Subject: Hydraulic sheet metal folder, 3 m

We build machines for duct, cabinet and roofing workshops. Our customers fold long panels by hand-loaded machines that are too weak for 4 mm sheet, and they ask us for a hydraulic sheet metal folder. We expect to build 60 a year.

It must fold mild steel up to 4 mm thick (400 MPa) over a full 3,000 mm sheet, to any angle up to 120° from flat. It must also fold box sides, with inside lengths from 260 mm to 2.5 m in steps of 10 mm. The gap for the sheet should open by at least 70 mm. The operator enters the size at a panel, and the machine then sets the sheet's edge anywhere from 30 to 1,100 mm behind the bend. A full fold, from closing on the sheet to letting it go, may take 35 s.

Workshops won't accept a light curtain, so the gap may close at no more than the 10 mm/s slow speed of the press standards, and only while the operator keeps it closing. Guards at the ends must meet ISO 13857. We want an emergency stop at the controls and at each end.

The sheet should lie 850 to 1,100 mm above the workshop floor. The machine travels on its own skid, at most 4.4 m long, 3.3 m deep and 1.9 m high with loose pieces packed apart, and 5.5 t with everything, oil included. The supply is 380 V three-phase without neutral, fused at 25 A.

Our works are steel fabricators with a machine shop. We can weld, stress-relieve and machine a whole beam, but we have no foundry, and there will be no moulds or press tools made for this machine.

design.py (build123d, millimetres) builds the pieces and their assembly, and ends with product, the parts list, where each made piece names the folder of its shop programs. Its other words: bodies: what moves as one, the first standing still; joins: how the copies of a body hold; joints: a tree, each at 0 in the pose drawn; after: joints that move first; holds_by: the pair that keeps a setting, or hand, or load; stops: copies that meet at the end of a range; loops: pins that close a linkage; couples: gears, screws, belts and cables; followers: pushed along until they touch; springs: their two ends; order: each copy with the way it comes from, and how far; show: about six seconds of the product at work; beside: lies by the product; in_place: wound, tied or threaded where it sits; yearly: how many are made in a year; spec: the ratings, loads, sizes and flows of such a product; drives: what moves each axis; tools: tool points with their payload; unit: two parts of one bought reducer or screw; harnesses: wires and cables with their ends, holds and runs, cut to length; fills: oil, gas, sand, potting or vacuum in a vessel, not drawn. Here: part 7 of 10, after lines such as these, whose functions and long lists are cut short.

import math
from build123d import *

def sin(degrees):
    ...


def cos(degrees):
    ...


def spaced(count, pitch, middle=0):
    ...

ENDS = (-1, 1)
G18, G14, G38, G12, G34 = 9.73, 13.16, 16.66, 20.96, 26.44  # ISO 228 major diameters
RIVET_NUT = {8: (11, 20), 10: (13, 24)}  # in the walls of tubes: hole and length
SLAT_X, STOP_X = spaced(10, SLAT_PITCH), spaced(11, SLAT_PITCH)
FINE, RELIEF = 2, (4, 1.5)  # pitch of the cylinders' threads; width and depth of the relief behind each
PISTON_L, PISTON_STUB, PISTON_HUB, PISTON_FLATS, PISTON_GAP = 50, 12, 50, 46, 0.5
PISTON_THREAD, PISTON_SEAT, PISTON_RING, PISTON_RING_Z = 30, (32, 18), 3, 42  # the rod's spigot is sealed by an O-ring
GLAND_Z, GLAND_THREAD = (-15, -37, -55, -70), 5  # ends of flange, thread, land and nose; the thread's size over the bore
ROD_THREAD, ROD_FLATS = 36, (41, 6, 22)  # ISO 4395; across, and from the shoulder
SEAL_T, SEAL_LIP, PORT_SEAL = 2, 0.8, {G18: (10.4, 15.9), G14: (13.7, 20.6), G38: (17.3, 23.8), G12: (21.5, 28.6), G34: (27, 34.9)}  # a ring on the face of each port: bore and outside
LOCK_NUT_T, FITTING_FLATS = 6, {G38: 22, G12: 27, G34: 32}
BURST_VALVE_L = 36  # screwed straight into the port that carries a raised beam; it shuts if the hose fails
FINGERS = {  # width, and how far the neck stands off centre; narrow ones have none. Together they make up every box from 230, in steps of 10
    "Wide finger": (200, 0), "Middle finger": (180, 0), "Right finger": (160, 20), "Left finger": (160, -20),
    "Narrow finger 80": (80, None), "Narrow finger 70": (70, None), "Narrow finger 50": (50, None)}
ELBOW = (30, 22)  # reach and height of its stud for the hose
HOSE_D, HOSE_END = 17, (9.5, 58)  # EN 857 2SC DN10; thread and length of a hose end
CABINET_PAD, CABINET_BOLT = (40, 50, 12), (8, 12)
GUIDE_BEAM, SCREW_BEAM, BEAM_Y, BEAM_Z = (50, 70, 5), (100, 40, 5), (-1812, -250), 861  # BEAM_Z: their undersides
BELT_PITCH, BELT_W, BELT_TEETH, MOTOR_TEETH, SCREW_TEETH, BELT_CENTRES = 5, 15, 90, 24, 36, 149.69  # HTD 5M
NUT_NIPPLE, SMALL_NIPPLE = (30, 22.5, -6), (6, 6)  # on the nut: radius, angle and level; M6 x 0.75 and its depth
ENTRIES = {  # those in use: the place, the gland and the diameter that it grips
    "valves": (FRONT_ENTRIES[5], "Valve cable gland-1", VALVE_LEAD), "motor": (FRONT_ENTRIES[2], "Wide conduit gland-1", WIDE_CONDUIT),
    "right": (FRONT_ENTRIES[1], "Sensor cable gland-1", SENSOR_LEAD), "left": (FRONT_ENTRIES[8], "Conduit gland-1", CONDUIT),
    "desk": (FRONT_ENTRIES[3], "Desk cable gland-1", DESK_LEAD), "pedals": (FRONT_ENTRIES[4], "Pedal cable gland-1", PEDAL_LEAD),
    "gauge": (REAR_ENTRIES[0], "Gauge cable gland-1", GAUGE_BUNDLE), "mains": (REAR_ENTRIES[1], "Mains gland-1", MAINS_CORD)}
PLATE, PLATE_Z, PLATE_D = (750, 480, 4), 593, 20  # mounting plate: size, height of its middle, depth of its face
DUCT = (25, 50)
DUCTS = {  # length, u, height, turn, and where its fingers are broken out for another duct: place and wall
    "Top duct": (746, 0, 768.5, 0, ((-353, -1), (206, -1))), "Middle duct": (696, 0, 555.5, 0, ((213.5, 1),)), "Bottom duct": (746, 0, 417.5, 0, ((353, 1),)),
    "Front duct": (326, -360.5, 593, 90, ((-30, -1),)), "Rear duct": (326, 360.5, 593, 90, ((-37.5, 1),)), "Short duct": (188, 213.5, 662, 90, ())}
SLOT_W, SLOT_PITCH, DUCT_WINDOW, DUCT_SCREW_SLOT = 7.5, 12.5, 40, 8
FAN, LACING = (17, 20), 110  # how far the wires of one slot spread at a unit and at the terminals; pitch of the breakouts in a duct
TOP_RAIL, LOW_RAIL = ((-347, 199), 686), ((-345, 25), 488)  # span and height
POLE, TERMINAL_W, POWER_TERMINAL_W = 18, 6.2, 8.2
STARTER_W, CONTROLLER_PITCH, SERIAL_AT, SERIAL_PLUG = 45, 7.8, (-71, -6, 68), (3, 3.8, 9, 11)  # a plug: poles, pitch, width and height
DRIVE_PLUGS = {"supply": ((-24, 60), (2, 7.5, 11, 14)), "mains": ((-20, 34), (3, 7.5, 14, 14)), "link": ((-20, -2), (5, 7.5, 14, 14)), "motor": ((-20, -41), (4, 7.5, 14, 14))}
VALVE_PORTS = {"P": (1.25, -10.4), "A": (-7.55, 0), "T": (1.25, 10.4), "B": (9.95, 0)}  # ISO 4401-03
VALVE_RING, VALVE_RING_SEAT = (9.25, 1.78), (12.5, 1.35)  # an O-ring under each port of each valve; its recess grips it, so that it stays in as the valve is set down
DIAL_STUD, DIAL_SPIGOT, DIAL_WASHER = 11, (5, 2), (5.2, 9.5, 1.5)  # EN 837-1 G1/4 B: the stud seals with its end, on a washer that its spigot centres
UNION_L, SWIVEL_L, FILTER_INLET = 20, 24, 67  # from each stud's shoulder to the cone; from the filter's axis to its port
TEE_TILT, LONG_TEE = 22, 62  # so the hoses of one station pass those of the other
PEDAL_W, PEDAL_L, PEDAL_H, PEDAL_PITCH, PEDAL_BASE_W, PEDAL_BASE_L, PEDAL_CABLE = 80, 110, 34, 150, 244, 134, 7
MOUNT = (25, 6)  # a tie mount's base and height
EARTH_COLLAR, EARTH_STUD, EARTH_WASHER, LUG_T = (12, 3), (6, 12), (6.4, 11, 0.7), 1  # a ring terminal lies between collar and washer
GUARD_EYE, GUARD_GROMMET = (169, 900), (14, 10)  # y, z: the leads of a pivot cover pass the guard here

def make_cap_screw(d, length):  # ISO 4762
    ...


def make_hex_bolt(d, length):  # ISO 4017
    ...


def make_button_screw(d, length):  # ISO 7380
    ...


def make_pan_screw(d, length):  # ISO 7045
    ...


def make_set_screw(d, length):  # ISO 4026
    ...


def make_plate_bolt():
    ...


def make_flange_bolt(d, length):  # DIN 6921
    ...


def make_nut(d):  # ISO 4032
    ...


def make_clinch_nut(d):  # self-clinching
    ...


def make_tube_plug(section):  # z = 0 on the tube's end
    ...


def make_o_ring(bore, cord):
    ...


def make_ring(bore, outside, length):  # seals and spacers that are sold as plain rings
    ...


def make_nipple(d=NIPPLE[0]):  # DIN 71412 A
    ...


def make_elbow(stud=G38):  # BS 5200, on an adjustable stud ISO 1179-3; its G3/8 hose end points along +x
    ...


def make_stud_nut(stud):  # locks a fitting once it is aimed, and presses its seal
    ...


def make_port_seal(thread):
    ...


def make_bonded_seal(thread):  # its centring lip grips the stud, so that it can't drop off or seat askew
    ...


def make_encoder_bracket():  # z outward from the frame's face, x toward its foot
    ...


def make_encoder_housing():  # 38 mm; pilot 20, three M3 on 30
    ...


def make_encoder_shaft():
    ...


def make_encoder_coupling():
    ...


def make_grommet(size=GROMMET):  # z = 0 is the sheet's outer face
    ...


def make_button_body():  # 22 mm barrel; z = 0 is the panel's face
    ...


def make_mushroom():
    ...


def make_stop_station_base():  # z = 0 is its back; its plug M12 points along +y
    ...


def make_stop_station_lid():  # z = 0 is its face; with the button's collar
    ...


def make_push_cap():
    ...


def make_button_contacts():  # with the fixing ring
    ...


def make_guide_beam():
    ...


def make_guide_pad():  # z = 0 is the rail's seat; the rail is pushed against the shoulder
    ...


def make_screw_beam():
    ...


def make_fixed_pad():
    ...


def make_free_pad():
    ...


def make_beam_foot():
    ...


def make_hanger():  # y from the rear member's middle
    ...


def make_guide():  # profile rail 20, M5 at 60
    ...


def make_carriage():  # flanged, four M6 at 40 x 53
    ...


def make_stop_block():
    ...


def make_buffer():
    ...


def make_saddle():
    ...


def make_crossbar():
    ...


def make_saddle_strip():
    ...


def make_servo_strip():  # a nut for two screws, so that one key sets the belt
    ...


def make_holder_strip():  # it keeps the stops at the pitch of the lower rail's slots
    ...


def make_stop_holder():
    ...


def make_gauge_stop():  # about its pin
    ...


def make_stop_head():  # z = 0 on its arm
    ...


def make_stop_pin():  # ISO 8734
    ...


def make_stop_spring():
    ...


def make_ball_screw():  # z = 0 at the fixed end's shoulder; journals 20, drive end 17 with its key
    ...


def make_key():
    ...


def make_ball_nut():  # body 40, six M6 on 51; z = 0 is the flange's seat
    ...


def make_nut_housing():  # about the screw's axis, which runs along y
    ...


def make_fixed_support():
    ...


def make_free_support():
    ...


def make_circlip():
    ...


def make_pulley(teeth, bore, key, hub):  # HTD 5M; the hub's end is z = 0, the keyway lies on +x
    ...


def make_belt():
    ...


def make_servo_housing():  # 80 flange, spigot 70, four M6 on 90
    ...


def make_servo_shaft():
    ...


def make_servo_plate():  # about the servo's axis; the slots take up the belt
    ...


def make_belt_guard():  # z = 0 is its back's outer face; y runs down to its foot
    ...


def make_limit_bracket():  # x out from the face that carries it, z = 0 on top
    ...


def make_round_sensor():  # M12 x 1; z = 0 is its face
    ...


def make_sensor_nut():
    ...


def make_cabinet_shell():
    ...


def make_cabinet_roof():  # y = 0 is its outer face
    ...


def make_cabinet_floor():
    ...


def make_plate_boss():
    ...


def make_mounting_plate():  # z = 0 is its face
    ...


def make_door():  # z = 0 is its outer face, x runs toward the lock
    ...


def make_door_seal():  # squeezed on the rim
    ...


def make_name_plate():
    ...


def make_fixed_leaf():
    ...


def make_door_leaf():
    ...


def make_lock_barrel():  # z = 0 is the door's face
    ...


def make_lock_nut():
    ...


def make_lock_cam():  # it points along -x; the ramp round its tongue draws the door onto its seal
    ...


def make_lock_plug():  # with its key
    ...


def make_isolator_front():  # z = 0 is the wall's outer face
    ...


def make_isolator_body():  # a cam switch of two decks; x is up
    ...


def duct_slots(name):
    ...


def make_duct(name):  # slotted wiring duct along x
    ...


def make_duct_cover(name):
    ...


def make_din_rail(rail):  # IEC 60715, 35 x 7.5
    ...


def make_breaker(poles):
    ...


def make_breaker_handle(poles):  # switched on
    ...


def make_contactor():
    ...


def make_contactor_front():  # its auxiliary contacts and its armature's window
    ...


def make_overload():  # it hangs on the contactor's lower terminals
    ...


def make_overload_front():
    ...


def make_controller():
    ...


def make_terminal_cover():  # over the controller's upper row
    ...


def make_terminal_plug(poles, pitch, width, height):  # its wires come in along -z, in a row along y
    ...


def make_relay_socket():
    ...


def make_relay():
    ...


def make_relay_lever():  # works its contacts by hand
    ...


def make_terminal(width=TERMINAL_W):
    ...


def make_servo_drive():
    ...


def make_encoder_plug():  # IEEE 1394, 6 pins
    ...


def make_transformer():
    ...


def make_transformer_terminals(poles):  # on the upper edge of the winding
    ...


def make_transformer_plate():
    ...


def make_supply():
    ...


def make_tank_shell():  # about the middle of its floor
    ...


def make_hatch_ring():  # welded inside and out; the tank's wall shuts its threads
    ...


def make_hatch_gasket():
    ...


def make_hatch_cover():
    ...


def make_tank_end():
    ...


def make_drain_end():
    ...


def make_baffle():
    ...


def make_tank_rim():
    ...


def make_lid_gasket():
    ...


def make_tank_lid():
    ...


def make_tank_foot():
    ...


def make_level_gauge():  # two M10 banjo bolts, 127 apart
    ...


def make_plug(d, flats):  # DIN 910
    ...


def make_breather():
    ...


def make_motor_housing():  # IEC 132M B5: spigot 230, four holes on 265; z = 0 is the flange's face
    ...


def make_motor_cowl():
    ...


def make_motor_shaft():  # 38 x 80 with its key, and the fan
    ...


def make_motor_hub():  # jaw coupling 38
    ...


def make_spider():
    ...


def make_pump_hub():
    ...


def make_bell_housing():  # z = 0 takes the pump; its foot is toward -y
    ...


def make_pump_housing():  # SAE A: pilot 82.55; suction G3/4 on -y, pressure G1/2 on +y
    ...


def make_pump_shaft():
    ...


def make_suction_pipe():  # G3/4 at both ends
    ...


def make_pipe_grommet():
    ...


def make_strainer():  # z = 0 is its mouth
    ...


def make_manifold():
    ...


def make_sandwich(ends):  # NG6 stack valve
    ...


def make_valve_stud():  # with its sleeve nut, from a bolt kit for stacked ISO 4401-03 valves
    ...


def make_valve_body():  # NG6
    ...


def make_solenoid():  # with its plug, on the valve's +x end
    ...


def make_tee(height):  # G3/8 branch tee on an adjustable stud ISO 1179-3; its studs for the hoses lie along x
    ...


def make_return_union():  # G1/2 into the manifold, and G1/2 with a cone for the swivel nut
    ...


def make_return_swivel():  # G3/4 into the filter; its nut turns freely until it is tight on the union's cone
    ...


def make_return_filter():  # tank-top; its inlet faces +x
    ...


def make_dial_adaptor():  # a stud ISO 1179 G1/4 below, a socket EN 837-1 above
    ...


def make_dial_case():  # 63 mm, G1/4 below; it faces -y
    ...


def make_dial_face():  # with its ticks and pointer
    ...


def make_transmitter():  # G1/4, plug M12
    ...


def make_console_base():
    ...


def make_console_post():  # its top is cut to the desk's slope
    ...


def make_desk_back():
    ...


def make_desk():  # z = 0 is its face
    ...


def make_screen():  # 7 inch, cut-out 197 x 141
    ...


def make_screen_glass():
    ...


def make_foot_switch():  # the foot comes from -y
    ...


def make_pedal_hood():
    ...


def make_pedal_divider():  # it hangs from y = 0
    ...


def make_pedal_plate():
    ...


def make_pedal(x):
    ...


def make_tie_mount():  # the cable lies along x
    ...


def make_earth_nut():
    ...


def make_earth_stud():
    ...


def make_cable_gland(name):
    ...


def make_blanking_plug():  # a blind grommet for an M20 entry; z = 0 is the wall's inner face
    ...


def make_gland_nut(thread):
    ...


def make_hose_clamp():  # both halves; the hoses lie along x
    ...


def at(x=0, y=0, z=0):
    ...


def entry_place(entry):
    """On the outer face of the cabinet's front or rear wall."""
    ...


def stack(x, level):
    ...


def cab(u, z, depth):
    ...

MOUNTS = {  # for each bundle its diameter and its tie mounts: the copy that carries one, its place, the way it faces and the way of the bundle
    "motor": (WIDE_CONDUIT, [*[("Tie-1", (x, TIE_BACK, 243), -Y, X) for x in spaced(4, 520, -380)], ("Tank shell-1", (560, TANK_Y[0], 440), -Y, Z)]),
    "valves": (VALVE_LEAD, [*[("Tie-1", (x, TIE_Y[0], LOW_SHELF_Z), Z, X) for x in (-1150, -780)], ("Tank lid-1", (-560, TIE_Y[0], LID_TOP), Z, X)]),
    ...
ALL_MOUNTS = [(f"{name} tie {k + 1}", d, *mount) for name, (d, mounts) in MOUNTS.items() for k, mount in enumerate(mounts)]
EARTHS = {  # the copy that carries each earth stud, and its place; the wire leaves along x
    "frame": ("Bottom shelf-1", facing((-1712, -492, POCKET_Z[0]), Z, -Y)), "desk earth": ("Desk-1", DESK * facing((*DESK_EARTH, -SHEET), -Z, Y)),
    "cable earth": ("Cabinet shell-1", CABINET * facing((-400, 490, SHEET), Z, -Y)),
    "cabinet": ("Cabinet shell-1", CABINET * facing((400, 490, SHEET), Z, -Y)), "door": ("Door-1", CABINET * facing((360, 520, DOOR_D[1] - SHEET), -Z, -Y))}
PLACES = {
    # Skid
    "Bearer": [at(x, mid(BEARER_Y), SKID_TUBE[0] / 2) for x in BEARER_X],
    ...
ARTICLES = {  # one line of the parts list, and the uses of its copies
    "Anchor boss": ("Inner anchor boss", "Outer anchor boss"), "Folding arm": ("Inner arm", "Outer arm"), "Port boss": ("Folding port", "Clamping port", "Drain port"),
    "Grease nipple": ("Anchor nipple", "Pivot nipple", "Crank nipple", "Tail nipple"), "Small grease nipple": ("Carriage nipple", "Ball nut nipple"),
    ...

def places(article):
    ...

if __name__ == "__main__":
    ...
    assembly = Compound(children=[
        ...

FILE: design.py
        *[place * piece for piece in [make_stop_station_base()] for place in PLACES["Stop station base"]],  # Stop station base
        *[place * piece for piece in [make_stop_station_lid()] for place in PLACES["Stop station lid"]],  # Stop station lid
        *[place * piece for piece in [make_mushroom()] for place in PLACES["Stop station head"]],  # Stop station head
        *[place * piece for piece in [make_button_body()] for place in PLACES["Stop button body"]],  # Stop button body
        *[place * piece for piece in [make_mushroom()] for place in PLACES["Stop button head"]],  # Stop button head
        *[place * piece for piece in [make_button_contacts()] for place in PLACES["Stop button contacts"]],  # Stop button contacts
        *[place * piece for piece in [make_encoder_bracket()] for place in PLACES["Encoder bracket"]],  # Encoder bracket
        *[place * piece for piece in [make_encoder_housing()] for place in PLACES["Encoder housing"]],  # Encoder housing
        *[place * piece for piece in [make_encoder_shaft()] for place in PLACES["Encoder shaft"]],  # Encoder shaft
        *[place * piece for piece in [make_pan_screw(3, 6)] for place in places("Encoder screw")],  # Encoder screw
        *[place * piece for piece in [make_encoder_coupling()] for place in PLACES["Encoder coupling"]],  # Encoder coupling
        *[place * piece for piece in [make_set_screw(3, 5)] for place in PLACES["Coupling screw"]],  # Coupling screw
        *[place * piece for piece in [make_guide_beam()] for place in PLACES["Guide beam"]],  # Guide beam
        *[place * piece for piece in [make_screw_beam()] for place in PLACES["Screw beam"]],  # Screw beam
        *[place * piece for piece in [make_guide_pad()] for place in PLACES["Guide pad"]],  # Guide pad
        *[place * piece for piece in [make_fixed_pad()] for place in PLACES["Fixed pad"]],  # Fixed pad
        *[place * piece for piece in [make_free_pad()] for place in PLACES["Free pad"]],  # Free pad
        *[place * piece for piece in [make_tube_plug(GUIDE_BEAM)] for place in PLACES["Guide beam plug"]],  # Guide beam plug
        *[place * piece for piece in [make_tube_plug(SCREW_BEAM)] for place in PLACES["Screw beam plug"]],  # Screw beam plug
        *[place * piece for piece in [make_beam_foot()] for place in PLACES["Beam foot"]],  # Beam foot
        *[place * piece for piece in [make_cap_screw(10, 25)] for place in PLACES["Beam foot screw"]],  # Beam foot screw
        *[place * piece for piece in [make_hanger()] for place in PLACES["Hanger"]],  # Hanger
        *[place * piece for piece in [make_cap_screw(8, 30)] for place in PLACES["Hanger screw"]],  # Hanger screw
        *[place * piece for piece in [make_guide()] for place in PLACES["Guide"]],  # Guide
        *[place * piece for piece in [make_cap_screw(5, 16)] for place in PLACES["Guide screw"]],  # Guide screw
        *[place * piece for piece in [make_carriage()] for place in PLACES["Carriage"]],  # Carriage
        *[place * piece for piece in [make_nipple(6)] for place in places("Small grease nipple")],  # Small grease nipple
        *[place * piece for piece in [make_stop_block()] for place in PLACES["Stop block"]],  # Stop block
        *[place * piece for piece in [make_buffer()] for place in PLACES["Buffer"]],  # Buffer
        *[place * piece for piece in [make_saddle()] for place in PLACES["Saddle"]],  # Saddle
        *[place * piece for piece in [make_cap_screw(6, 16)] for place in PLACES["Saddle screw"]],  # Saddle screw
        *[place * piece for piece in [make_crossbar()] for place in PLACES["Crossbar"]],  # Crossbar
        *[place * piece for piece in [make_saddle_strip()] for place in PLACES["Saddle strip"]],  # Saddle strip
        *[place * piece for piece in [make_holder_strip()] for place in PLACES["Holder strip"]],  # Holder strip
        *[place * piece for piece in [make_stop_holder()] for place in PLACES["Stop holder"]],  # Stop holder
        *[place * piece for piece in [make_gauge_stop()] for place in PLACES["Gauge stop"]],  # Gauge stop
        *[place * piece for piece in [make_stop_pin()] for place in PLACES["Stop pin"]],  # Stop pin
        *[place * piece for piece in [make_stop_spring()] for place in PLACES["Stop spring"]],  # Stop spring
        *[place * piece for piece in [make_stop_head()] for place in PLACES["Stop head"]],  # Stop head
        *[place * piece for piece in [make_ball_screw()] for place in PLACES["Ball screw"]],  # Ball screw
        *[place * piece for piece in [make_key()] for place in PLACES["Screw key"]],  # Screw key
        *[place * piece for piece in [make_ball_nut()] for place in PLACES["Ball nut"]],  # Ball nut
        *[place * piece for piece in [make_nut_housing()] for place in PLACES["Nut housing"]],  # Nut housing
        *[place * piece for piece in [make_fixed_support()] for place in PLACES["Fixed support"]],  # Fixed support
        *[place * piece for piece in [make_ring(20, 31, 47)] for place in PLACES["Fixed bearing"]],  # Fixed bearing
        *[place * piece for piece in [make_free_support()] for place in PLACES["Free support"]],  # Free support
        *[place * piece for piece in [make_ring(20, 42, 12)] for place in PLACES["Free bearing"]],  # Free bearing
        *[place * piece for piece in [make_circlip()] for place in PLACES["Circlip"]],  # Circlip
        *[place * piece for piece in [make_cap_screw(8, 70)] for place in PLACES["Support screw"]],  # Support screw
        *[place * piece for piece in [make_pulley(SCREW_TEETH, 17, 5, 38)] for place in PLACES["Screw pulley"]],  # Screw pulley
        *[place * piece for piece in [make_pulley(MOTOR_TEETH, 19, 6, 32)] for place in PLACES["Motor pulley"]],  # Motor pulley
        *[place * piece for piece in [make_set_screw(4, 6)] for place in places("Pulley screw")],  # Pulley screw
        *[place * piece for piece in [make_belt()] for place in PLACES["Belt"]],  # Belt
        *[place * piece for piece in [make_servo_plate()] for place in PLACES["Servo plate"]],  # Servo plate
        *[place * piece for piece in [make_servo_housing()] for place in PLACES["Servo housing"]],  # Servo housing
        *[place * piece for piece in [make_servo_shaft()] for place in PLACES["Servo shaft"]],  # Servo shaft
        *[place * piece for piece in [make_cap_screw(6, 25)] for place in places("Servo screw")],  # Servo screw
        *[place * piece for piece in [make_servo_strip()] for place in PLACES["Servo strip"]],  # Servo strip
        *[place * piece for piece in [make_belt_guard()] for place in PLACES["Belt guard"]],  # Belt guard
        *[place * piece for piece in [make_limit_bracket()] for place in places("Limit bracket")],  # Limit bracket
        *[place * piece for piece in [make_cap_screw(5, 10)] for place in places("Limit bracket screw")],  # Limit bracket screw
        *[place * piece for piece in [make_round_sensor()] for place in places("Limit sensor")],  # Limit sensor
        *[place * piece for piece in [make_sensor_nut()] for place in places("Limit sensor nut")],  # Limit sensor nut
        *[place * piece for piece in [make_cabinet_shell()] for place in PLACES["Cabinet shell"]],  # Cabinet shell
        *[place * piece for piece in [make_cabinet_roof()] for place in PLACES["Cabinet roof"]],  # Cabinet roof
        *[place * piece for piece in [make_cabinet_floor()] for place in PLACES["Cabinet floor"]],  # Cabinet floor
        *[place * piece for piece in [make_plate_bolt()] for place in PLACES["Plate bolt"]],  # Plate bolt
        *[place * piece for piece in [make_flange_bolt(*CABINET_BOLT)] for place in PLACES["Cabinet bolt"]],  # Cabinet bolt
        *[place * piece for piece in [make_plate_boss()] for place in PLACES["Plate boss"]],  # Plate boss
        *[place * piece for piece in [make_mounting_plate()] for place in PLACES["Mounting plate"]],  # Mounting plate
        *[place * piece for piece in [make_door()] for place in PLACES["Door"]],  # Door
        *[place * piece for piece in [make_door_seal()] for place in PLACES["Door seal"]],  # Door seal
        *[place * piece for piece in [make_name_plate()] for place in PLACES["Name plate"]],  # Name plate
        *[place * piece for piece in [make_fixed_leaf()] for place in PLACES["Fixed leaf"]],  # Fixed leaf
        *[place * piece for piece in [make_door_leaf()] for place in PLACES["Door leaf"]],  # Door leaf
        *[place * piece for piece in [make_button_screw(5, 10)] for place in places("Leaf screw")],  # Leaf screw
        *[place * piece for piece in [make_clinch_nut(5)] for place in places("Leaf nut")],  # Leaf nut
        *[place * piece for piece in [make_lock_barrel()] for place in PLACES["Lock barrel"]],  # Lock barrel
        *[place * piece for piece in [make_lock_nut()] for place in PLACES["Lock nut"]],  # Lock nut
        *[place * piece for piece in [make_lock_plug()] for place in PLACES["Lock plug"]],  # Lock plug
        *[place * piece for piece in [make_lock_cam()] for place in PLACES["Lock cam"]],  # Lock cam
        *[place * piece for piece in [make_isolator_front()] for place in PLACES["Isolator front"]],  # Isolator front
        *[place * piece for piece in [make_isolator_body()] for place in PLACES["Isolator body"]],  # Isolator body
        *[place * piece for piece in [make_pan_screw(4, 16)] for place in places("Isolator screw")],  # Isolator screw
        *[place * piece for piece in [make_duct("Top duct")] for place in PLACES["Top duct"]],  # Top duct
        *[place * piece for piece in [make_duct_cover("Top duct")] for place in PLACES["Top duct cover"]],  # Top duct cover
        *[place * piece for piece in [make_duct("Middle duct")] for place in PLACES["Middle duct"]],  # Middle duct
        *[place * piece for piece in [make_duct_cover("Middle duct")] for place in PLACES["Middle duct cover"]],  # Middle duct cover
        *[place * piece for piece in [make_duct("Bottom duct")] for place in PLACES["Bottom duct"]],  # Bottom duct
        *[place * piece for piece in [make_duct_cover("Bottom duct")] for place in PLACES["Bottom duct cover"]],  # Bottom duct cover
        *[place * piece for piece in [make_duct("Front duct")] for place in PLACES["Front duct"]],  # Front duct
        *[place * piece for piece in [make_duct_cover("Front duct")] for place in PLACES["Front duct cover"]],  # Front duct cover
        *[place * piece for piece in [make_duct("Rear duct")] for place in PLACES["Rear duct"]],  # Rear duct
        *[place * piece for piece in [make_duct_cover("Rear duct")] for place in PLACES["Rear duct cover"]],  # Rear duct cover
        *[place * piece for piece in [make_duct("Short duct")] for place in PLACES["Short duct"]],  # Short duct
        *[place * piece for piece in [make_duct_cover("Short duct")] for place in PLACES["Short duct cover"]],  # Short duct cover
        *[place * piece for piece in [make_pan_screw(4, 6)] for place in places("Plate screw")],  # Plate screw
        *[place * piece for piece in [make_din_rail(TOP_RAIL)] for place in PLACES["Top rail"]],  # Top rail
        *[place * piece for piece in [make_din_rail(LOW_RAIL)] for place in PLACES["Terminal rail"]],  # Terminal rail
        *[place * piece for piece in [make_breaker(3)] for place in PLACES["Pump breaker"]],  # Pump breaker
        *[place * piece for piece in [make_breaker_handle(3)] for place in PLACES["Pump breaker handle"]],  # Pump breaker handle
        *[place * piece for piece in [make_breaker(3)] for place in PLACES["Servo breaker"]],  # Servo breaker
        *[place * piece for piece in [make_breaker_handle(3)] for place in PLACES["Servo breaker handle"]],  # Servo breaker handle
        *[place * piece for piece in [make_breaker(2)] for place in PLACES["Transformer breaker"]],  # Transformer breaker
        *[place * piece for piece in [make_breaker_handle(2)] for place in PLACES["Transformer breaker handle"]],  # Transformer breaker handle
        *[place * piece for piece in [make_breaker(1)] for place in PLACES["Control breaker"]],  # Control breaker
        *[place * piece for piece in [make_breaker_handle(1)] for place in PLACES["Control breaker handle"]],  # Control breaker handle
        *[place * piece for piece in [make_contactor()] for place in PLACES["Contactor"]],  # Contactor
        *[place * piece for piece in [make_contactor_front()] for place in PLACES["Contactor front"]],  # Contactor front
        *[place * piece for piece in [make_overload()] for place in PLACES["Overload relay"]],  # Overload relay
        *[place * piece for piece in [make_overload_front()] for place in PLACES["Overload front"]],  # Overload front
        *[place * piece for piece in [make_controller()] for place in PLACES["Controller"]],  # Controller
        *[place * piece for piece in [make_terminal_cover()] for place in PLACES["Terminal cover"]],  # Terminal cover
        *[place * piece for piece in [make_terminal_plug(*SERIAL_PLUG)] for place in PLACES["Serial plug"]],  # Serial plug
        *[place * piece for piece in [make_relay_socket()] for place in PLACES["Relay socket"]],  # Relay socket
        *[place * piece for piece in [make_relay()] for place in PLACES["Relay"]],  # Relay
        *[place * piece for piece in [make_relay_lever()] for place in PLACES["Relay lever"]],  # Relay lever
        *[place * piece for piece in [make_terminal()] for place in PLACES["Terminal"]],  # Terminal
        *[place * piece for piece in [make_terminal(POWER_TERMINAL_W)] for place in PLACES["Power terminal"]],  # Power terminal
        *[place * piece for piece in [make_terminal()] for place in PLACES["Earth terminal"]],  # Earth terminal
        *[place * piece for piece in [make_servo_drive()] for place in PLACES["Servo drive"]],  # Servo drive
        *[place * piece for piece in [make_terminal_plug(*DRIVE_PLUGS["supply"][1])] for place in PLACES["Drive supply plug"]],  # Drive supply plug
        *[place * piece for piece in [make_terminal_plug(*DRIVE_PLUGS["mains"][1])] for place in PLACES["Drive mains plug"]],  # Drive mains plug
        *[place * piece for piece in [make_terminal_plug(*DRIVE_PLUGS["link"][1])] for place in PLACES["Drive link plug"]],  # Drive link plug
        *[place * piece for piece in [make_terminal_plug(*DRIVE_PLUGS["motor"][1])] for place in PLACES["Drive motor plug"]],  # Drive motor plug
        *[place * piece for piece in [make_encoder_plug()] for place in PLACES["Drive encoder plug"]],  # Drive encoder plug
        *[place * piece for piece in [make_transformer()] for place in PLACES["Transformer"]],  # Transformer
        *[place * piece for piece in [make_transformer_terminals(5)] for place in PLACES["Primary terminals"]],  # Primary terminals
        *[place * piece for piece in [make_transformer_terminals(4)] for place in PLACES["Secondary terminals"]],  # Secondary terminals
        *[place * piece for piece in [make_transformer_plate()] for place in PLACES["Transformer plate"]],  # Transformer plate
        *[place * piece for piece in [make_supply()] for place in PLACES["Power supply"]],  # Power supply
        *[place * piece for piece in [make_pan_screw(4, 8)] for place in places("Unit screw")],  # Unit screw
        *[place * piece for piece in [make_tank_shell()] for place in PLACES["Tank shell"]],  # Tank shell
        *[place * piece for piece in [make_tank_end()] for place in PLACES["Tank end"]],  # Tank end
        *[place * piece for piece in [make_drain_end()] for place in PLACES["Drain end"]],  # Drain end
        *[place * piece for piece in [make_baffle()] for place in PLACES["Baffle"]],  # Baffle
        *[place * piece for piece in [make_tank_rim()] for place in PLACES["Tank rim"]],  # Tank rim
        *[place * piece for piece in [make_hatch_ring()] for place in PLACES["Hatch ring"]],  # Hatch ring
        *[place * piece for piece in [make_hatch_gasket()] for place in PLACES["Hatch gasket"]],  # Hatch gasket
        *[place * piece for piece in [make_hatch_cover()] for place in PLACES["Hatch cover"]],  # Hatch cover
        *[place * piece for piece in [make_tank_foot()] for place in PLACES["Tank foot"]],  # Tank foot
        *[place * piece for piece in [make_hex_bolt(10, 35)] for place in PLACES["Tank bolt"]],  # Tank bolt
        *[place * piece for piece in [make_lid_gasket()] for place in PLACES["Lid gasket"]],  # Lid gasket
        *[place * piece for piece in [make_tank_lid()] for place in PLACES["Tank lid"]],  # Tank lid
        *[place * piece for piece in [make_hex_bolt(8, 20)] for place in places("Lid bolt")],  # Lid bolt
        *[place * piece for piece in [make_level_gauge()] for place in PLACES["Level gauge"]],  # Level gauge
        *[place * piece for piece in [make_nut(10)] for place in PLACES["Level gauge nut"]],  # Level gauge nut
        *[place * piece for piece in [make_plug(G38, 17)] for place in PLACES["Drain plug"]],  # Drain plug
        *[place * piece for piece in [make_breather()] for place in PLACES["Breather"]],  # Breather
        *[place * piece for piece in [make_motor_housing()] for place in PLACES["Motor housing"]],  # Motor housing
        *[place * piece for piece in [make_motor_cowl()] for place in PLACES["Motor cowl"]],  # Motor cowl
        *[place * piece for piece in [make_motor_shaft()] for place in PLACES["Motor shaft"]],  # Motor shaft
        *[place * piece for piece in [make_hex_bolt(12, 30)] for place in PLACES["Motor bolt"]],  # Motor bolt
        *[place * piece for piece in [make_motor_hub()] for place in PLACES["Motor hub"]],  # Motor hub
        *[place * piece for piece in [make_spider()] for place in PLACES["Spider"]],  # Spider
        *[place * piece for piece in [make_pump_hub()] for place in PLACES["Pump hub"]],  # Pump hub
        *[place * piece for piece in [make_bell_housing()] for place in PLACES["Bell housing"]],  # Bell housing
        *[place * piece for piece in [make_hex_bolt(10, 25)] for place in PLACES["Bell bolt"]],  # Bell bolt
        *[place * piece for piece in [make_pump_housing()] for place in PLACES["Pump housing"]],  # Pump housing
        *[place * piece for piece in [make_pump_shaft()] for place in PLACES["Pump shaft"]],  # Pump shaft
        *[place * piece for piece in [make_suction_pipe()] for place in PLACES["Suction pipe"]],  # Suction pipe
        *[place * piece for piece in [make_stud_nut(G34)] for place in PLACES["Suction nut"]],  # Suction nut
        *[place * piece for piece in [make_pipe_grommet()] for place in PLACES["Pipe grommet"]],  # Pipe grommet
        *[place * piece for piece in [make_strainer()] for place in PLACES["Strainer"]],  # Strainer
        *[place * piece for piece in [make_manifold()] for place in PLACES["Manifold"]],  # Manifold
        *[place * piece for piece in [make_cap_screw(8, 110)] for place in PLACES["Manifold screw"]],  # Manifold screw
        *[place * piece for piece in [make_plug(G18, 10)] for place in PLACES["Gallery plug"]],  # Gallery plug
        *[place * piece for piece in [make_bonded_seal(G18)] for place in PLACES["Gallery plug seal"]],  # Gallery plug seal
        *[place * piece for piece in [make_o_ring(*VALVE_RING)] for place in PLACES["Valve O-ring"]],  # Valve O-ring
        *[place * piece for piece in [make_sandwich(1)] for place in PLACES["Relief valve"]],  # Relief valve
        *[place * piece for piece in [make_sandwich(1)] for place in PLACES["Reducing valve"]],  # Reducing valve
        *[place * piece for piece in [make_sandwich(2)] for place in PLACES["Pilot check valve"]],  # Pilot check valve
        *[place * piece for piece in [make_sandwich(1)] for place in PLACES["Counterbalance valve"]],  # Counterbalance valve
        *[place * piece for piece in [make_sandwich(1)] for place in PLACES["Clamp counterbalance valve"]],  # Clamp counterbalance valve
        *[place * piece for piece in [make_sandwich(2)] for place in PLACES["Flow regulator"]],  # Flow regulator
        *[place * piece for piece in [make_valve_body()] for place in PLACES["Directional valve"]],  # Directional valve
        *[place * piece for piece in [make_solenoid()] for place in PLACES["Directional solenoid"]],  # Directional solenoid
        *[place * piece for piece in [make_valve_body()] for place in PLACES["Unloading valve"]],  # Unloading valve
        *[place * piece for piece in [make_solenoid()] for place in PLACES["Unloading solenoid"]],  # Unloading solenoid
        *[place * piece for piece in [make_cap_screw(5, 80)] for place in PLACES["Valve screw"]],  # Valve screw
        *[place * piece for piece in [make_valve_stud()] for place in PLACES["Valve stud"]],  # Valve stud
        *[place * piece for piece in [make_tee(LONG_TEE)] for place in PLACES["Folding tee"]],  # Folding tee
        *[place * piece for piece in [make_stud_nut(G38)] for place in PLACES["Folding tee nut"]],  # Folding tee nut
        *[place * piece for piece in [make_port_seal(G38)] for place in PLACES["Folding tee seal"]],  # Folding tee seal
        *[place * piece for piece in [make_tee(ELBOW[1])] for place in PLACES["Clamping tee"]],  # Clamping tee
        *[place * piece for piece in [make_stud_nut(G38)] for place in PLACES["Clamping tee nut"]],  # Clamping tee nut
        *[place * piece for piece in [make_port_seal(G38)] for place in PLACES["Clamping tee seal"]],  # Clamping tee seal
        *[place * piece for piece in [make_elbow(G12)] for place in PLACES["Pressure elbow"]],  # Pressure elbow
        *[place * piece for piece in [make_stud_nut(G12)] for place in PLACES["Pressure elbow nut"]],  # Pressure elbow nut
        *[place * piece for piece in [make_port_seal(G12)] for place in PLACES["Pressure elbow seal"]],  # Pressure elbow seal
        *[place * piece for piece in [make_return_union()] for place in PLACES["Return union"]],  # Return union
        *[place * piece for piece in [make_bonded_seal(G12)] for place in PLACES["Return union seal"]],  # Return union seal
        *[place * piece for piece in [make_return_swivel()] for place in PLACES["Return swivel"]],  # Return swivel
        *[place * piece for piece in [make_bonded_seal(G34)] for place in PLACES["Return swivel seal"]],  # Return swivel seal
        *[place * piece for piece in [make_return_filter()] for place in PLACES["Return filter"]],  # Return filter
        *[place * piece for piece in [make_dial_case()] for place in PLACES["Pressure gauge"]],  # Pressure gauge
        *[place * piece for piece in [make_dial_face()] for place in PLACES["Gauge face"]],  # Gauge face
        *[place * piece for piece in [make_dial_adaptor()] for place in PLACES["Gauge adaptor"]],  # Gauge adaptor
        *[place * piece for piece in [make_ring(*DIAL_WASHER)] for place in PLACES["Gauge sealing washer"]],  # Gauge sealing washer
        *[place * piece for piece in [make_bonded_seal(G14)] for place in PLACES["Instrument seal"]],  # Instrument seal
        *[place * piece for piece in [make_transmitter()] for place in PLACES["Transmitter"]],  # Transmitter
        *[place * piece for piece in [make_console_base()] for place in PLACES["Console base"]],  # Console base
        *[place * piece for piece in [make_console_post()] for place in PLACES["Console post"]],  # Console post
        *[place * piece for piece in [make_desk_back()] for place in PLACES["Desk back"]],  # Desk back
        *[place * piece for piece in [make_desk()] for place in PLACES["Desk"]],  # Desk
        *[place * piece for piece in [make_button_screw(4, 8)] for place in places("Console screw")],  # Console screw
        *[place * piece for piece in [make_clinch_nut(4)] for place in PLACES["Desk nut"]],  # Desk nut
        *[place * piece for piece in [make_screen()] for place in PLACES["Screen"]],  # Screen
        *[place * piece for piece in [make_screen_glass()] for place in PLACES["Screen glass"]],  # Screen glass
        *[place * piece for piece in [make_button_body()] for place in PLACES["Button body"]],  # Button body
        *[place * piece for piece in [make_push_cap()] for place in PLACES["Button cap"]],  # Button cap
        *[place * piece for piece in [make_button_contacts()] for place in PLACES["Button contacts"]],  # Button contacts
        *[place * piece for piece in [make_pedal_plate()] for place in PLACES["Pedal plate"]],  # Pedal plate
        *[place * piece for piece in [make_foot_switch()] for place in PLACES["Foot switch"]],  # Foot switch
        *[place * piece for piece in [make_pedal(-PEDAL_PITCH / 2)] for place in PLACES["Clamp pedal"]],  # Clamp pedal
        *[place * piece for piece in [make_pedal(PEDAL_PITCH / 2)] for place in PLACES["Fold pedal"]],  # Fold pedal
        *[place * piece for piece in [make_pedal_hood()] for place in PLACES["Pedal hood"]],  # Pedal hood
        *[place * piece for piece in [make_pedal_divider()] for place in PLACES["Pedal divider"]],  # Pedal divider
        *[place * piece for piece in [make_tie_mount()] for place in PLACES["Tie mount"]],  # Tie mount
        *[place * piece for piece in [make_earth_stud()] for place in PLACES["Earth stud"]],  # Earth stud
        *[place * piece for piece in [make_earth_nut()] for place in PLACES["Earth nut"]],  # Earth nut
        *[place * piece for piece in [make_cable_gland("mains")] for place in PLACES["Mains gland"]],  # Mains gland
        *[place * piece for piece in [make_cable_gland("gauge")] for place in PLACES["Gauge cable gland"]],  # Gauge cable gland
        *[place * piece for piece in [make_cable_gland("motor")] for place in PLACES["Wide conduit gland"]],  # Wide conduit gland
        *[place * piece for piece in [make_cable_gland("left")] for place in PLACES["Conduit gland"]],  # Conduit gland
        *[place * piece for piece in [make_cable_gland("valves")] for place in PLACES["Valve cable gland"]],  # Valve cable gland
        *[place * piece for piece in [make_cable_gland("right")] for place in PLACES["Sensor cable gland"]],  # Sensor cable gland
        *[place * piece for piece in [make_cable_gland("desk")] for place in PLACES["Desk cable gland"]],  # Desk cable gland
        *[place * piece for piece in [make_cable_gland("pedals")] for place in PLACES["Pedal cable gland"]],  # Pedal cable gland
        *[place * piece for piece in [make_blanking_plug()] for place in PLACES["Blanking plug"]],  # Blanking plug
        *[place * piece for piece in [make_gland_nut(20)] for place in PLACES["Gland nut"]],  # Gland nut
        *[place * piece for piece in [make_gland_nut(25)] for place in PLACES["Wide gland nut"]],  # Wide gland nut
        *[place * piece for piece in [make_grommet(GUARD_GROMMET)] for place in PLACES["Guard grommet"]],  # Guard grommet
        *[place * piece for piece in [make_hose_clamp()] for place in PLACES["Hose clamp"]],  # Hose clamp
        *[place * piece for piece in [make_hex_bolt(6, 35)] for place in PLACES["Hose clamp bolt"]],  # Hose clamp bolt
    ])


S235, S355, C45, CRMO, DC01, BRONZE = "mild steel S235", "structural steel S355", "steel C45", "alloy steel 42CrMo4", "steel DC01", "phosphor bronze"
GREY, WHITE, ORANGE, BLACK, BRIGHT = "#5f6870 paint", "#d9d9d0 paint", "#f05a22 paint", "blackened steel", "steel"
SKID_PAINT, BEIGE = "#474442 paint", "#ddd6c4 plastic"


def made(folder, material, finish, *threads, **more):
    return {"folder": folder, "material": material, "finish": finish, **({"threads": list(threads)} if threads else {}), **more}


def bought(name, material, finish, grams, *threads, **more):
    return {"bought": name, "material": material, "finish": finish, "grams": grams, **({"threads": list(threads)} if threads else {}), **more}


def male(d, pitch, start, end):
    return {"male": True, "d": d, "pitch": pitch, "from": list(start), "to": list(end)}


def female(d, pitch, start, end):
    return {**male(d, pitch, start, end), "male": False}


def rivet_nut(d, pitch, grams):
    hole, length = RIVET_NUT[d]
    return bought(f"knurled blind rivet nut M{d}, flush head, hole {hole}", "steel", "zinc steel", grams, female(d, pitch, (0, 0, -length / 2), (0, 0, -length)))


def named(use):
    """The copies of one use, numbered through their article."""
    article, uses = next(((name, uses) for name, uses in ARTICLES.items() if use in uses), (use, (use,)))
    first = 1 + sum(len(PLACES[other]) for other in uses[:uses.index(use)])
    return [f"{article}-{first + k}" for k in range(len(PLACES[use]))]


def copies(*names):
    return [copy for name in names for copy in named(name)]


PLACE_OF = {copy: place for use in PLACES for copy, place in zip(named(use), PLACES[use])}


def at_end(end, *names):
    """The copies at the left (-1) or the right (1) end."""
    return [copy for name in names for copy, place in zip(copies(name), PLACES[name]) if place.position.X * end > 0]


def joined(how, name, *others):
    """Joins each copy of a piece to the nearest copy of each of the others."""
    def nearest(other, place):
        return min(zip(copies(other), PLACES[other]), key=lambda pair: (pair[1].position - place.position).length)[0]
    return [[copy, nearest(other, place), how] for other in others for copy, place in zip(copies(name), PLACES[name])]


def rounded(vector):
    return [round(v, 4) + 0 for v in vector]


def put(what, way, travel):
    """One step: a piece's name or a list of copies, the way they come from, and how far."""
    return {"put": copies(what) if isinstance(what, str) else what, "from": rounded(way), "travel": travel}


def along_axis(what, travel, sense=1):
    """Steps that bring copies in along their own z, as screws and pins go."""
    ways = {}
    for copy in copies(what) if isinstance(what, str) else what:
        ways.setdefault(tuple(rounded(z_of(copy) * sense)), []).append(copy)
    return [put(group, way, travel) for way, group in ways.items()]


def by_way(what, *moves):
    """One step along several straight moves, given from the copies' place outward."""
    return {"put": copies(what) if isinstance(what, str) else what, "path": [rounded(move) for move in moves]}


def z_of(copy):
    return Plane(PLACE_OF[copy]).z_dir


def one_by_one(what, way, travel):
    return [put([copy], way, travel) for copy in (copies(what) if isinstance(what, str) else what)]


def group(name, *steps):
    return {"group": name, "steps": list(steps)}


def gland_thread(kind, tube, face):
    span = (GLAND_Z[0], GLAND_Z[1] + RELIEF[0] - 2) if kind is female else (GLAND_Z[0] - RELIEF[0], GLAND_Z[1])
    return kind(tube[0] + GLAND_THREAD, FINE, *[(0, 0, face + z) for z in span])


def rod_threads(length, thread):
    return (male(PISTON_THREAD, FINE, (0, 0, 1 - PISTON_SEAT[1] - RELIEF[0]), (0, 0, 1 - PISTON_L)),
            male(ROD_THREAD, FINE, (0, 0, length + RELIEF[0]), (0, 0, length + thread)))


def nipple_thread(mouth, way):
    return female(SMALL_NIPPLE[0], 0.75, mouth, Vector(mouth) + way * SMALL_NIPPLE[1])


def hose_studs(height=ELBOW[1], senses=(1,)):
    return [male(G38, 1.337, (s * (ELBOW[0] - 12), 0, height), (s * ELBOW[0], 0, height)) for s in senses]


def flange_bolt(d, length, pitch):
    return bought(f"hex flange bolt M{d} x {length}, class 8.8, black, DIN 6921", "steel", BLACK, {8: 14, 12: 80}[d], male(d, pitch, (0, 0, 0), (0, 0, -length)))


def stud_seal(name, stud):
    """The O-ring and retaining ring that an adjustable fitting carries on its stud."""
    return bought(name, "steel with nitrile rubber", "zinc steel", {G38: 2.5, G12: 3.5}[stud])


def stud_nut(name, stud):
    return bought(name, "steel", "zinc steel", {G38: 10, G12: 13, G34: 16}[stud], female(stud, PIPE_PITCH[stud], (0, 0, 0), (0, 0, LOCK_NUT_T)))


def bonded_seal(size, thread, grams):
    return bought(f"self-centring bonded seal G {size}, {PORT_SEAL[thread][0]} x {PORT_SEAL[thread][1]} x {SEAL_T}, nitrile, 400 bar", "steel with nitrile rubber", "zinc steel", grams)


def barrel_steps(kind, end):
    """A cylinder's barrel is welded up and bushed."""
    def part(name):
        return at_end(end, f"{kind} {name}")
    return [{"put": part("base eye")}, *along_axis(part("cap"), 30), *along_axis(part("barrel"), 30), *along_axis(part("port"), 30), *along_axis(part("base bush"), 60, -1)]


def opened(*rings):
    """Split rings are sprung into their grooves."""
    return [{"put": [ring], "in_place": "opened"} for ring in rings]


def cylinder_group(kind, end, name):
    """Seals and guide rings go into gland and piston, the piston onto the rod, the rod into the barrel, and the gland after it."""
    def part(*what):
        return at_end(end, *[f"{kind} {piece}" for piece in what])
    way = Plane(PLACES[f"{kind} barrel"][0]).z_dir
    fittings = [*along_axis(part("port seal"), 10), *along_axis(part("burst valve"), 20), *along_axis(part("elbow", "elbow nut", "elbow seal") + part("hose end")[1:], 20)]
    return [group(f"{name} gland", {"put": part("gland")}, put(part("rod seal"), way, 40), put(part("wiper"), way, 20), *opened(*part("rod guide ring", "back-up ring")), put(part("gland ring"), -way, 40)),
            group(f"{name} rod", {"put": part("piston")}, put(part("piston O-ring"), way, 20), put(part("piston seal"), way, 40), *opened(*part("piston guide ring")), put(part("rod"), way, 60),
                  *along_axis(part("piston screw"), 15)),
            group(name, *barrel_steps(kind, end), put([f"@{name} rod"], way, 600), put([f"@{name} gland"], way, 300), *(fittings if kind == "Folding" else []))]


PU = "polyurethane rubber"
PIPE_PITCH = {G18: 0.907, G14: 1.337, G38: 1.337, G12: 1.814, G34: 1.814}
SMALL_ELBOW, LARGE_ELBOW = (f"adjustable hydraulic stud elbow {stud} x G3/8 with lock nut and O-ring seal, ISO 1179-3, 315 bar" for stud in ("G3/8", "G1/2"))
BRANCH_TEE = "adjustable hydraulic branch tee G3/8 with lock nut and O-ring seal, ISO 1179-3, 315 bar"
ELBOW_G38 = bought(SMALL_ELBOW, "steel", "zinc steel", 100, male(G38, 1.337, (0, 0, 9), (0, 0, -12)), *hose_studs())
BURST_VALVE = bought("hose-burst valve G3/8 male x female, shuts at 30 L/min, 350 bar", "steel", "zinc steel", 120, male(G38, 1.337, (0, 0, 0), (0, 0, -12)),
                     female(G38, 1.337, (0, 0, BURST_VALVE_L), (0, 0, BURST_VALVE_L - 12.5)))  # at work a cylinder gives 16 L/min at most
HOSE_END_G38 = bought("crimped hose end DN10 with G3/8 swivel nut, 330 bar", "steel", "zinc steel", 105, female(G38, 1.337, (0, 0, 0), (0, 0, HOSE_END[0])))
ROD_SEAL_45 = bought("rod seal 45 x 55 x 7, 400 bar", PU, "blue rubber", 6)
WIPER_45 = bought("rod wiper 45 x 53 x 5/8, ISO 6195 A", PU, "blue rubber", 4)
ROD_RING_45 = bought("split guide ring 45 x 48 x 24.8, cut from bronze-filled tape", "PTFE", "#8a5a2b plastic", 12, flexible=True)
BONDED_G38 = bonded_seal("3/8", G38, 2.5)
NIPPLE_M10 = bought("grease nipple DIN 71412 A M10 x 1", "steel", "zinc steel", 6, male(10, 1, (0, 0, 0), (0, 0, -5.5)))
NIPPLE_M6 = bought("grease nipple DIN 71412 A M6 x 0.75", "steel", "zinc steel", 3, male(6, 0.75, (0, 0, 0), (0, 0, -5.5)))
PISTON_NUT = female(PISTON_THREAD, FINE, (0, 0, 0), (0, 0, PISTON_L - PISTON_SEAT[1]))
SWIVEL_THREAD = female(G12, 1.814, (0, 0, SWIVEL_L + HOSE_END[0]), (0, 0, SWIVEL_L))
RIVET_M8 = rivet_nut(8, 1.25, 6)
PLUNGER = "index plunger M20 x 1.5, pin 10, travel 12, sprung, with rest position"
SPHERICAL_70 = "spherical plain bearing GE 70, 70 x 105 x 49, steel on PTFE fabric, sealed, 880 kN"
SIDES = tuple(zip(ENDS, ("left", "right")))

GAUGE_STOPS = [(k, f"gauge stop {k + 1}", x) for k, x in enumerate(STOP_X)]
BARREL_PARTS = ("cap", "base eye", "barrel", "port", "port seal", "burst valve", "elbow seal", "elbow", "elbow nut", "hose end", "base bush",
                "gland", "gland ring", "back-up ring", "rod seal", "wiper", "rod guide ring")
ROD_PARTS = ("piston", "piston seal", "piston guide ring", "piston O-ring", "piston screw", "rod")

E_STOP = "emergency stop switch for a 22 hole, 40 mushroom, turn to release, 2 NC, 6 A"
STOP_STATION = "emergency stop station 68 x 68, 40 mm head, 2 NC, plug M12"
ENCODER_38 = "incremental rotary encoder, body 38, shaft 6, 1000 pulses, 24 V, plug M12"

ALU, STAINLESS = "aluminium 6061-T6", "stainless steel 420"
GUIDE_20 = "profile rail and carriage 20, flanged, 1450 long, 17.8 kN"
BALL_SCREW = "ball screw and nut 25 x 10, thread 1360 long, 29 kN"
BK20, BF20 = "bearing block BK20 with an angular-contact pair and lock nut, for a 25 ball screw", "bearing block BF20 with a deep-groove ball bearing, for a 25 ball screw"
SERVO_750 = "AC servo motor 80 flange, 0.75 kW, 380 V, 2.4 N m, 3000 rpm"
LIMIT_M12 = bought("inductive sensor M12, flush, 2 mm, PNP 24 V, with leads", "brass, nickel plated", "nickel", 28, male(12, 1, (0, 0, 0), (0, 0, -42)))
SENSOR_NUT = bought("sensor nut M12 x 1", "brass, nickel plated", "nickel", 4.5, female(12, 1, (0, 0, 0), (0, 0, 4)))

HINGE, CAM_LOCK = "cabinet butt hinge 54 x 40, four M5", "cylinder cam lock 19 x 25 with key, square 6.4"
ISOLATOR_32 = "rotary isolator 32 A, 3-pole, plate 64 x 64"
CASE, RELAY = "PA6-GF30 V0", "plug-in relay 24 V, 2 changeover 5 A, with socket"
STARTER = "contactor 18 A, coil 220 V, with thermal overload relay 12 to 18 A"
TRANSFORMER = "control transformer 380 V to 220 V, 150 VA"
BREAKER_D25, BREAKER_C10 = "circuit breaker 3-pole D25 400 V", "circuit breaker 3-pole C10 400 V"
BREAKER_D2, BREAKER_C2 = "circuit breaker 2-pole D2 400 V", "circuit breaker 1-pole C2 230 V"
CONTROLLER, SERVO_DRIVE = "programmable controller 220 V, 24 inputs, 16 transistor outputs, pulse output", "servo drive 380 V three-phase, control supply 24 V, 0.75 kW, 3.1 A, with safe torque off"


def snap_gland(what, size=20, grams=12):
    return bought(f"nylon snap-in cable gland for an M{size} entry, for {what}", "PA6", "black plastic", grams)


def cable_gland(what, thread=20, grams=12):
    return bought(f"nylon cable gland M{thread} x 1.5 for {what}", "PA6", "black plastic", grams, male(thread, 1.5, (0, 0, 0), (0, 0, -9)))


def duct(name, grams_a_millimetre):
    return bought(f"slotted wiring duct 25 x 50 with cover, {DUCTS[name][0]} long", "PVC", "grey plastic", round(DUCTS[name][0] * grams_a_millimetre))


MOTOR_132, PUMP_16 = "IEC induction motor 132M B5, 7.5 kW, 1450 rpm, 380 V", "gear pump group 2, 16 cm3, SAE A, 250 bar"
JAW_38 = "jaw coupling 38, 80 x 114, bores 38 and 15.88, 325 N m"
VALVE_43 = "directional valve NG6, 4/3, P shut and A, B to T at rest, 24 V dc 30 W, 60 L/min"  # so that the holding valves shut
VALVE_42 = "directional valve NG6, 4/2, P to T at rest, 24 V dc 30 W, 60 L/min"
DIAL_63, SCREEN_7 = "pressure gauge 63, G1/4, 0 to 250 bar", "touch panel 7 inch, 24 V, cut-out 197 x 141"
BUTTON, PEDAL = "push button 22 mm, 1 NO 1 NC", "double foot switch, momentary, 15 A 250 V, pedals 150 apart, 244 x 134"


def finger_over(x):
    return min(copies(*FINGERS), key=lambda copy: abs(PLACE_OF[copy].position.X - x))


def fitting(name):
    """The parts of an adjustable fitting, which go in together."""
    return copies(name, f"{name} nut", f"{name} seal")


VALVES = [  # stack by stack from the manifold up, each with its solenoids
    copies("Counterbalance valve"), ["Directional valve-1", *copies("Directional solenoid")[:2]],
    *map(copies, ("Reducing valve", "Clamp counterbalance valve", "Pilot check valve", "Flow regulator")), ["Directional valve-2", *copies("Directional solenoid")[2:]],
    copies("Relief valve"), copies("Unloading valve", "Unloading solenoid")]


def valve_rings(k):
    return copies("Valve O-ring")[k * len(VALVE_PORTS):(k + 1) * len(VALVE_PORTS)]


def in_port(fitting):
    return rounded((fitting * at(z=-6)).position)


def in_valve(x, port):
    return rounded((stack(x, 0) * at(*VALVE_PORTS[port], -2)).position)


# ---- Wiring
def wire_end(copy, by, place, pitch=2):
    """The wires leave along the place's z, in a row along its x. All but a unit's own leads are pulled in first and then terminated."""
    return {"on": copy, "by": by, "at": rounded(place.position), "out": rounded(Plane(place).z_dir), "row": rounded(Plane(place).x_dir), "pitch": pitch, "fitted_in_place": by != "lead"}


def breakout(point, way):
    return {"at": rounded(point), "along": rounded(way)}


def dress(*via, **more):
    """A run that is bent by hand along its points."""
    return {"via": [item if isinstance(item, str) else rounded(item) for item in via], "dressed": True, **more}


def lay(*via, **more):
    """A run that springs into its own shape between its holds."""
    return {"via": [item if isinstance(item, (str, int)) else rounded(item) for item in via], **more}


def mounts_on(*hosts):
    """The steps that stick the tie mounts on these pieces."""
    return [step for copy, (name, d, host, *place) in zip(copies("Tie mount"), ALL_MOUNTS) if host.rsplit("-")[0] in hosts or host in hosts for step in along_axis([copy], 10)]


def earth_copies(name):
    """An earth stud and its nut."""
    return [copies(piece)[list(EARTHS).index(name)] for piece in ("Earth stud", "Earth nut")]


def earth_steps(name):
    return [step for copy in earth_copies(name) for step in along_axis([copy], 20)]


def earth_end(name):
    face = Plane(EARTHS[name][1] * at(z=EARTH_COLLAR[1]))
    return {"on": earth_copies(name)[0], "by": "ring M6", "at": rounded(face.origin), "out": rounded(face.x_dir), "row": rounded(face.z_dir), "fitted_in_place": True}


def ties(name):
    return [f"{name} tie {k + 1}" for k in range(len(MOUNTS[name][1]))]


def harness(name, after, ends, holds, runs, wires, cables=()):
    """Breakouts at which only two like runs meet become points of one run; one in a duct is left out."""
    for hold in [hold for hold in holds if "by" not in holds[hold] and "tie" not in holds[hold]]:
        meeting = [run for run in runs if hold in (run["via"][0], run["via"][-1])]
        if len(meeting) == 2 and meeting[0].get("cover") == meeting[1].get("cover"):
            first, second = (run["via"] if run["via"][k] == hold else run["via"][::-1] for run, k in zip(meeting, (-1, 0)))
            corner = [holds.pop(hold)["at"]]
            runs = [run for run in runs if run not in meeting] + [{**meeting[0], "via": [*first[:-1], *([] if " duct " in hold else corner), *second[1:]]}]
    holds |= {tie: {"tie": copy, "at": rounded(Vector(point) + normal * (MOUNT[1] + d / 2)), "along": rounded(way)}
              for copy, (tie, d, host, point, normal, way) in zip(copies("Tie mount"), ALL_MOUNTS) if any(tie in run["via"] for run in runs)}
    return {"name": name, "after": after, "ends": ends, "holds": holds, "runs": runs, "wires": list(wires), "cables": list(cables)}


def in_duct(duct, along, across=0):
    length, u, z, turn, windows = DUCTS[duct]
    return cab(u + along * cos(turn) - across * sin(turn), z + along * sin(turn) + across * cos(turn), PLATE_D + DUCT[1] / 2)


def pin_row(copy, names, first, step, out, duct, lead=()):
    """Screw terminals in a row, in the cabinet's sizes. Their wires pass the lead points, given from the terminal, to the duct's nearest slot."""
    points = [Vector(first) + Vector(step) * k for k in range(len(names))]
    return {name: (copy, cab(*point), cab(*out) - cab(0, 0, 0), duct, [cab(*(point + Vector(move))) for move in lead]) for name, point in zip(names, points) if name}


def ferrules(copy, pins, out):
    """An end whose wires go into these terminals."""
    return {"on": copy, "by": "ferrule", "at": rounded(sum(pins.values(), Vector()) / len(pins)), "out": rounded(out), "pins": {name: rounded(point) for name, point in pins.items()},
            "fitted_in_place": True}


def gland_hold(name):
    entry, copy, d = ENTRIES[name]
    return {"by": copy, "at": rounded((entry_place(entry) * at(z=9)).position), "along": rounded(z_of(copy))}


def by_gland(name, out):
    """A point on a gland's axis, so far outside the wall."""
    return (entry_place(ENTRIES[name][0]) * at(z=out)).position


def duct_wiring(pins, trunks, links=()):
    """Ends, breakouts and runs from the terminals through the slots and along the ducts. A trunk is a stretch of a duct, with the breakouts that it has besides."""
    def way(duct):
        return in_duct(duct, 1) - in_duct(duct, 0)

    def along(name):
        copy, point, out, duct, lead = pins[name]
        return ([point, *lead][-1] - in_duct(duct, 0)).dot(way(duct))

    def row_of(name):
        copy, point, out, duct, lead = pins[name]
        return "Terminal" if name in TERMINALS else copy, duct

    def shares_slot(name, fan):
        """Neighbouring terminals do, unless a wire links them."""
        return row_of(name) == row_of(fan[0]) and abs(along(name) - along(fan[0])) < FAN[name in TERMINALS] and not any({name, other} in links for other in fan)
    fans, ends, holds, runs, homes, stations = [], {}, {}, [], {}, [dict(more) for duct, span, more in trunks]
    for name in pins:
        if fans and shares_slot(name, fans[-1]):
            fans[-1].append(name)
        else:
            fans.append([name])
    for fan in fans:
        (copy, point, out, duct, lead), middle = pins[fan[len(fan) // 2]], sum(map(along, fan)) / len(fan)
        slot = min(duct_slots(duct), key=lambda s: abs(s - middle))
        wall = math.copysign(1, ([point, *lead][-1] - in_duct(duct, 0)).dot(in_duct(duct, 0, 1) - in_duct(duct, 0)))
        span, found = next((span, found) for (other, span, more), found in zip(trunks, stations) if other == duct and span[0] <= slot <= span[1])
        nodes = {f"{duct} {k + 1}": s for k, s in enumerate(spaced(DUCTS[duct][0] // LACING, LACING)) if span[0] < s < span[1] and abs(s - slot) > SLOT_PITCH}
        node = min(nodes, key=lambda name: abs(nodes[name] - slot))
        found[node], ends[fan[0]] = nodes[node], ferrules(copy, {name: pins[name][1] for name in fan}, out)
        homes |= {name: f"{fan[0]}.{name}" for name in fan}
        runs.append(dress(fan[0], *lead, in_duct(duct, slot, wall * 19), in_duct(duct, slot), node))
    for (duct, span, more), found in zip(trunks, stations):
        row = sorted(found, key=found.get)
        holds |= {node: breakout(in_duct(duct, found[node]), way(duct)) for node in row if node not in holds}
        runs += [dress(a, b) for a, b in zip(row, row[1:])]
    return ends, holds, runs, homes


FEEDER, POWER, DRIVE_WIRE, COIL_WIRE, SIGNAL = "6 mm2", "4 mm2", "1.5 mm2", "0.75 mm2", "0.5 mm2"
SENSOR_PINS, SOLENOIDS = ("+24V", None, "0V", "signal"), ("fold", "return", "clamp", "open", "unload")
SIGNAL_PIN = (None, None, None, "signal")  # of a sensor that shares the supply of its neighbour
STOP_AMPS = 0.35  # the stop chain feeds only relay coils and inputs, and loses 0.5 V
DRIVE_SIGNALS = ("pulse", "sense", "enable", "ready")
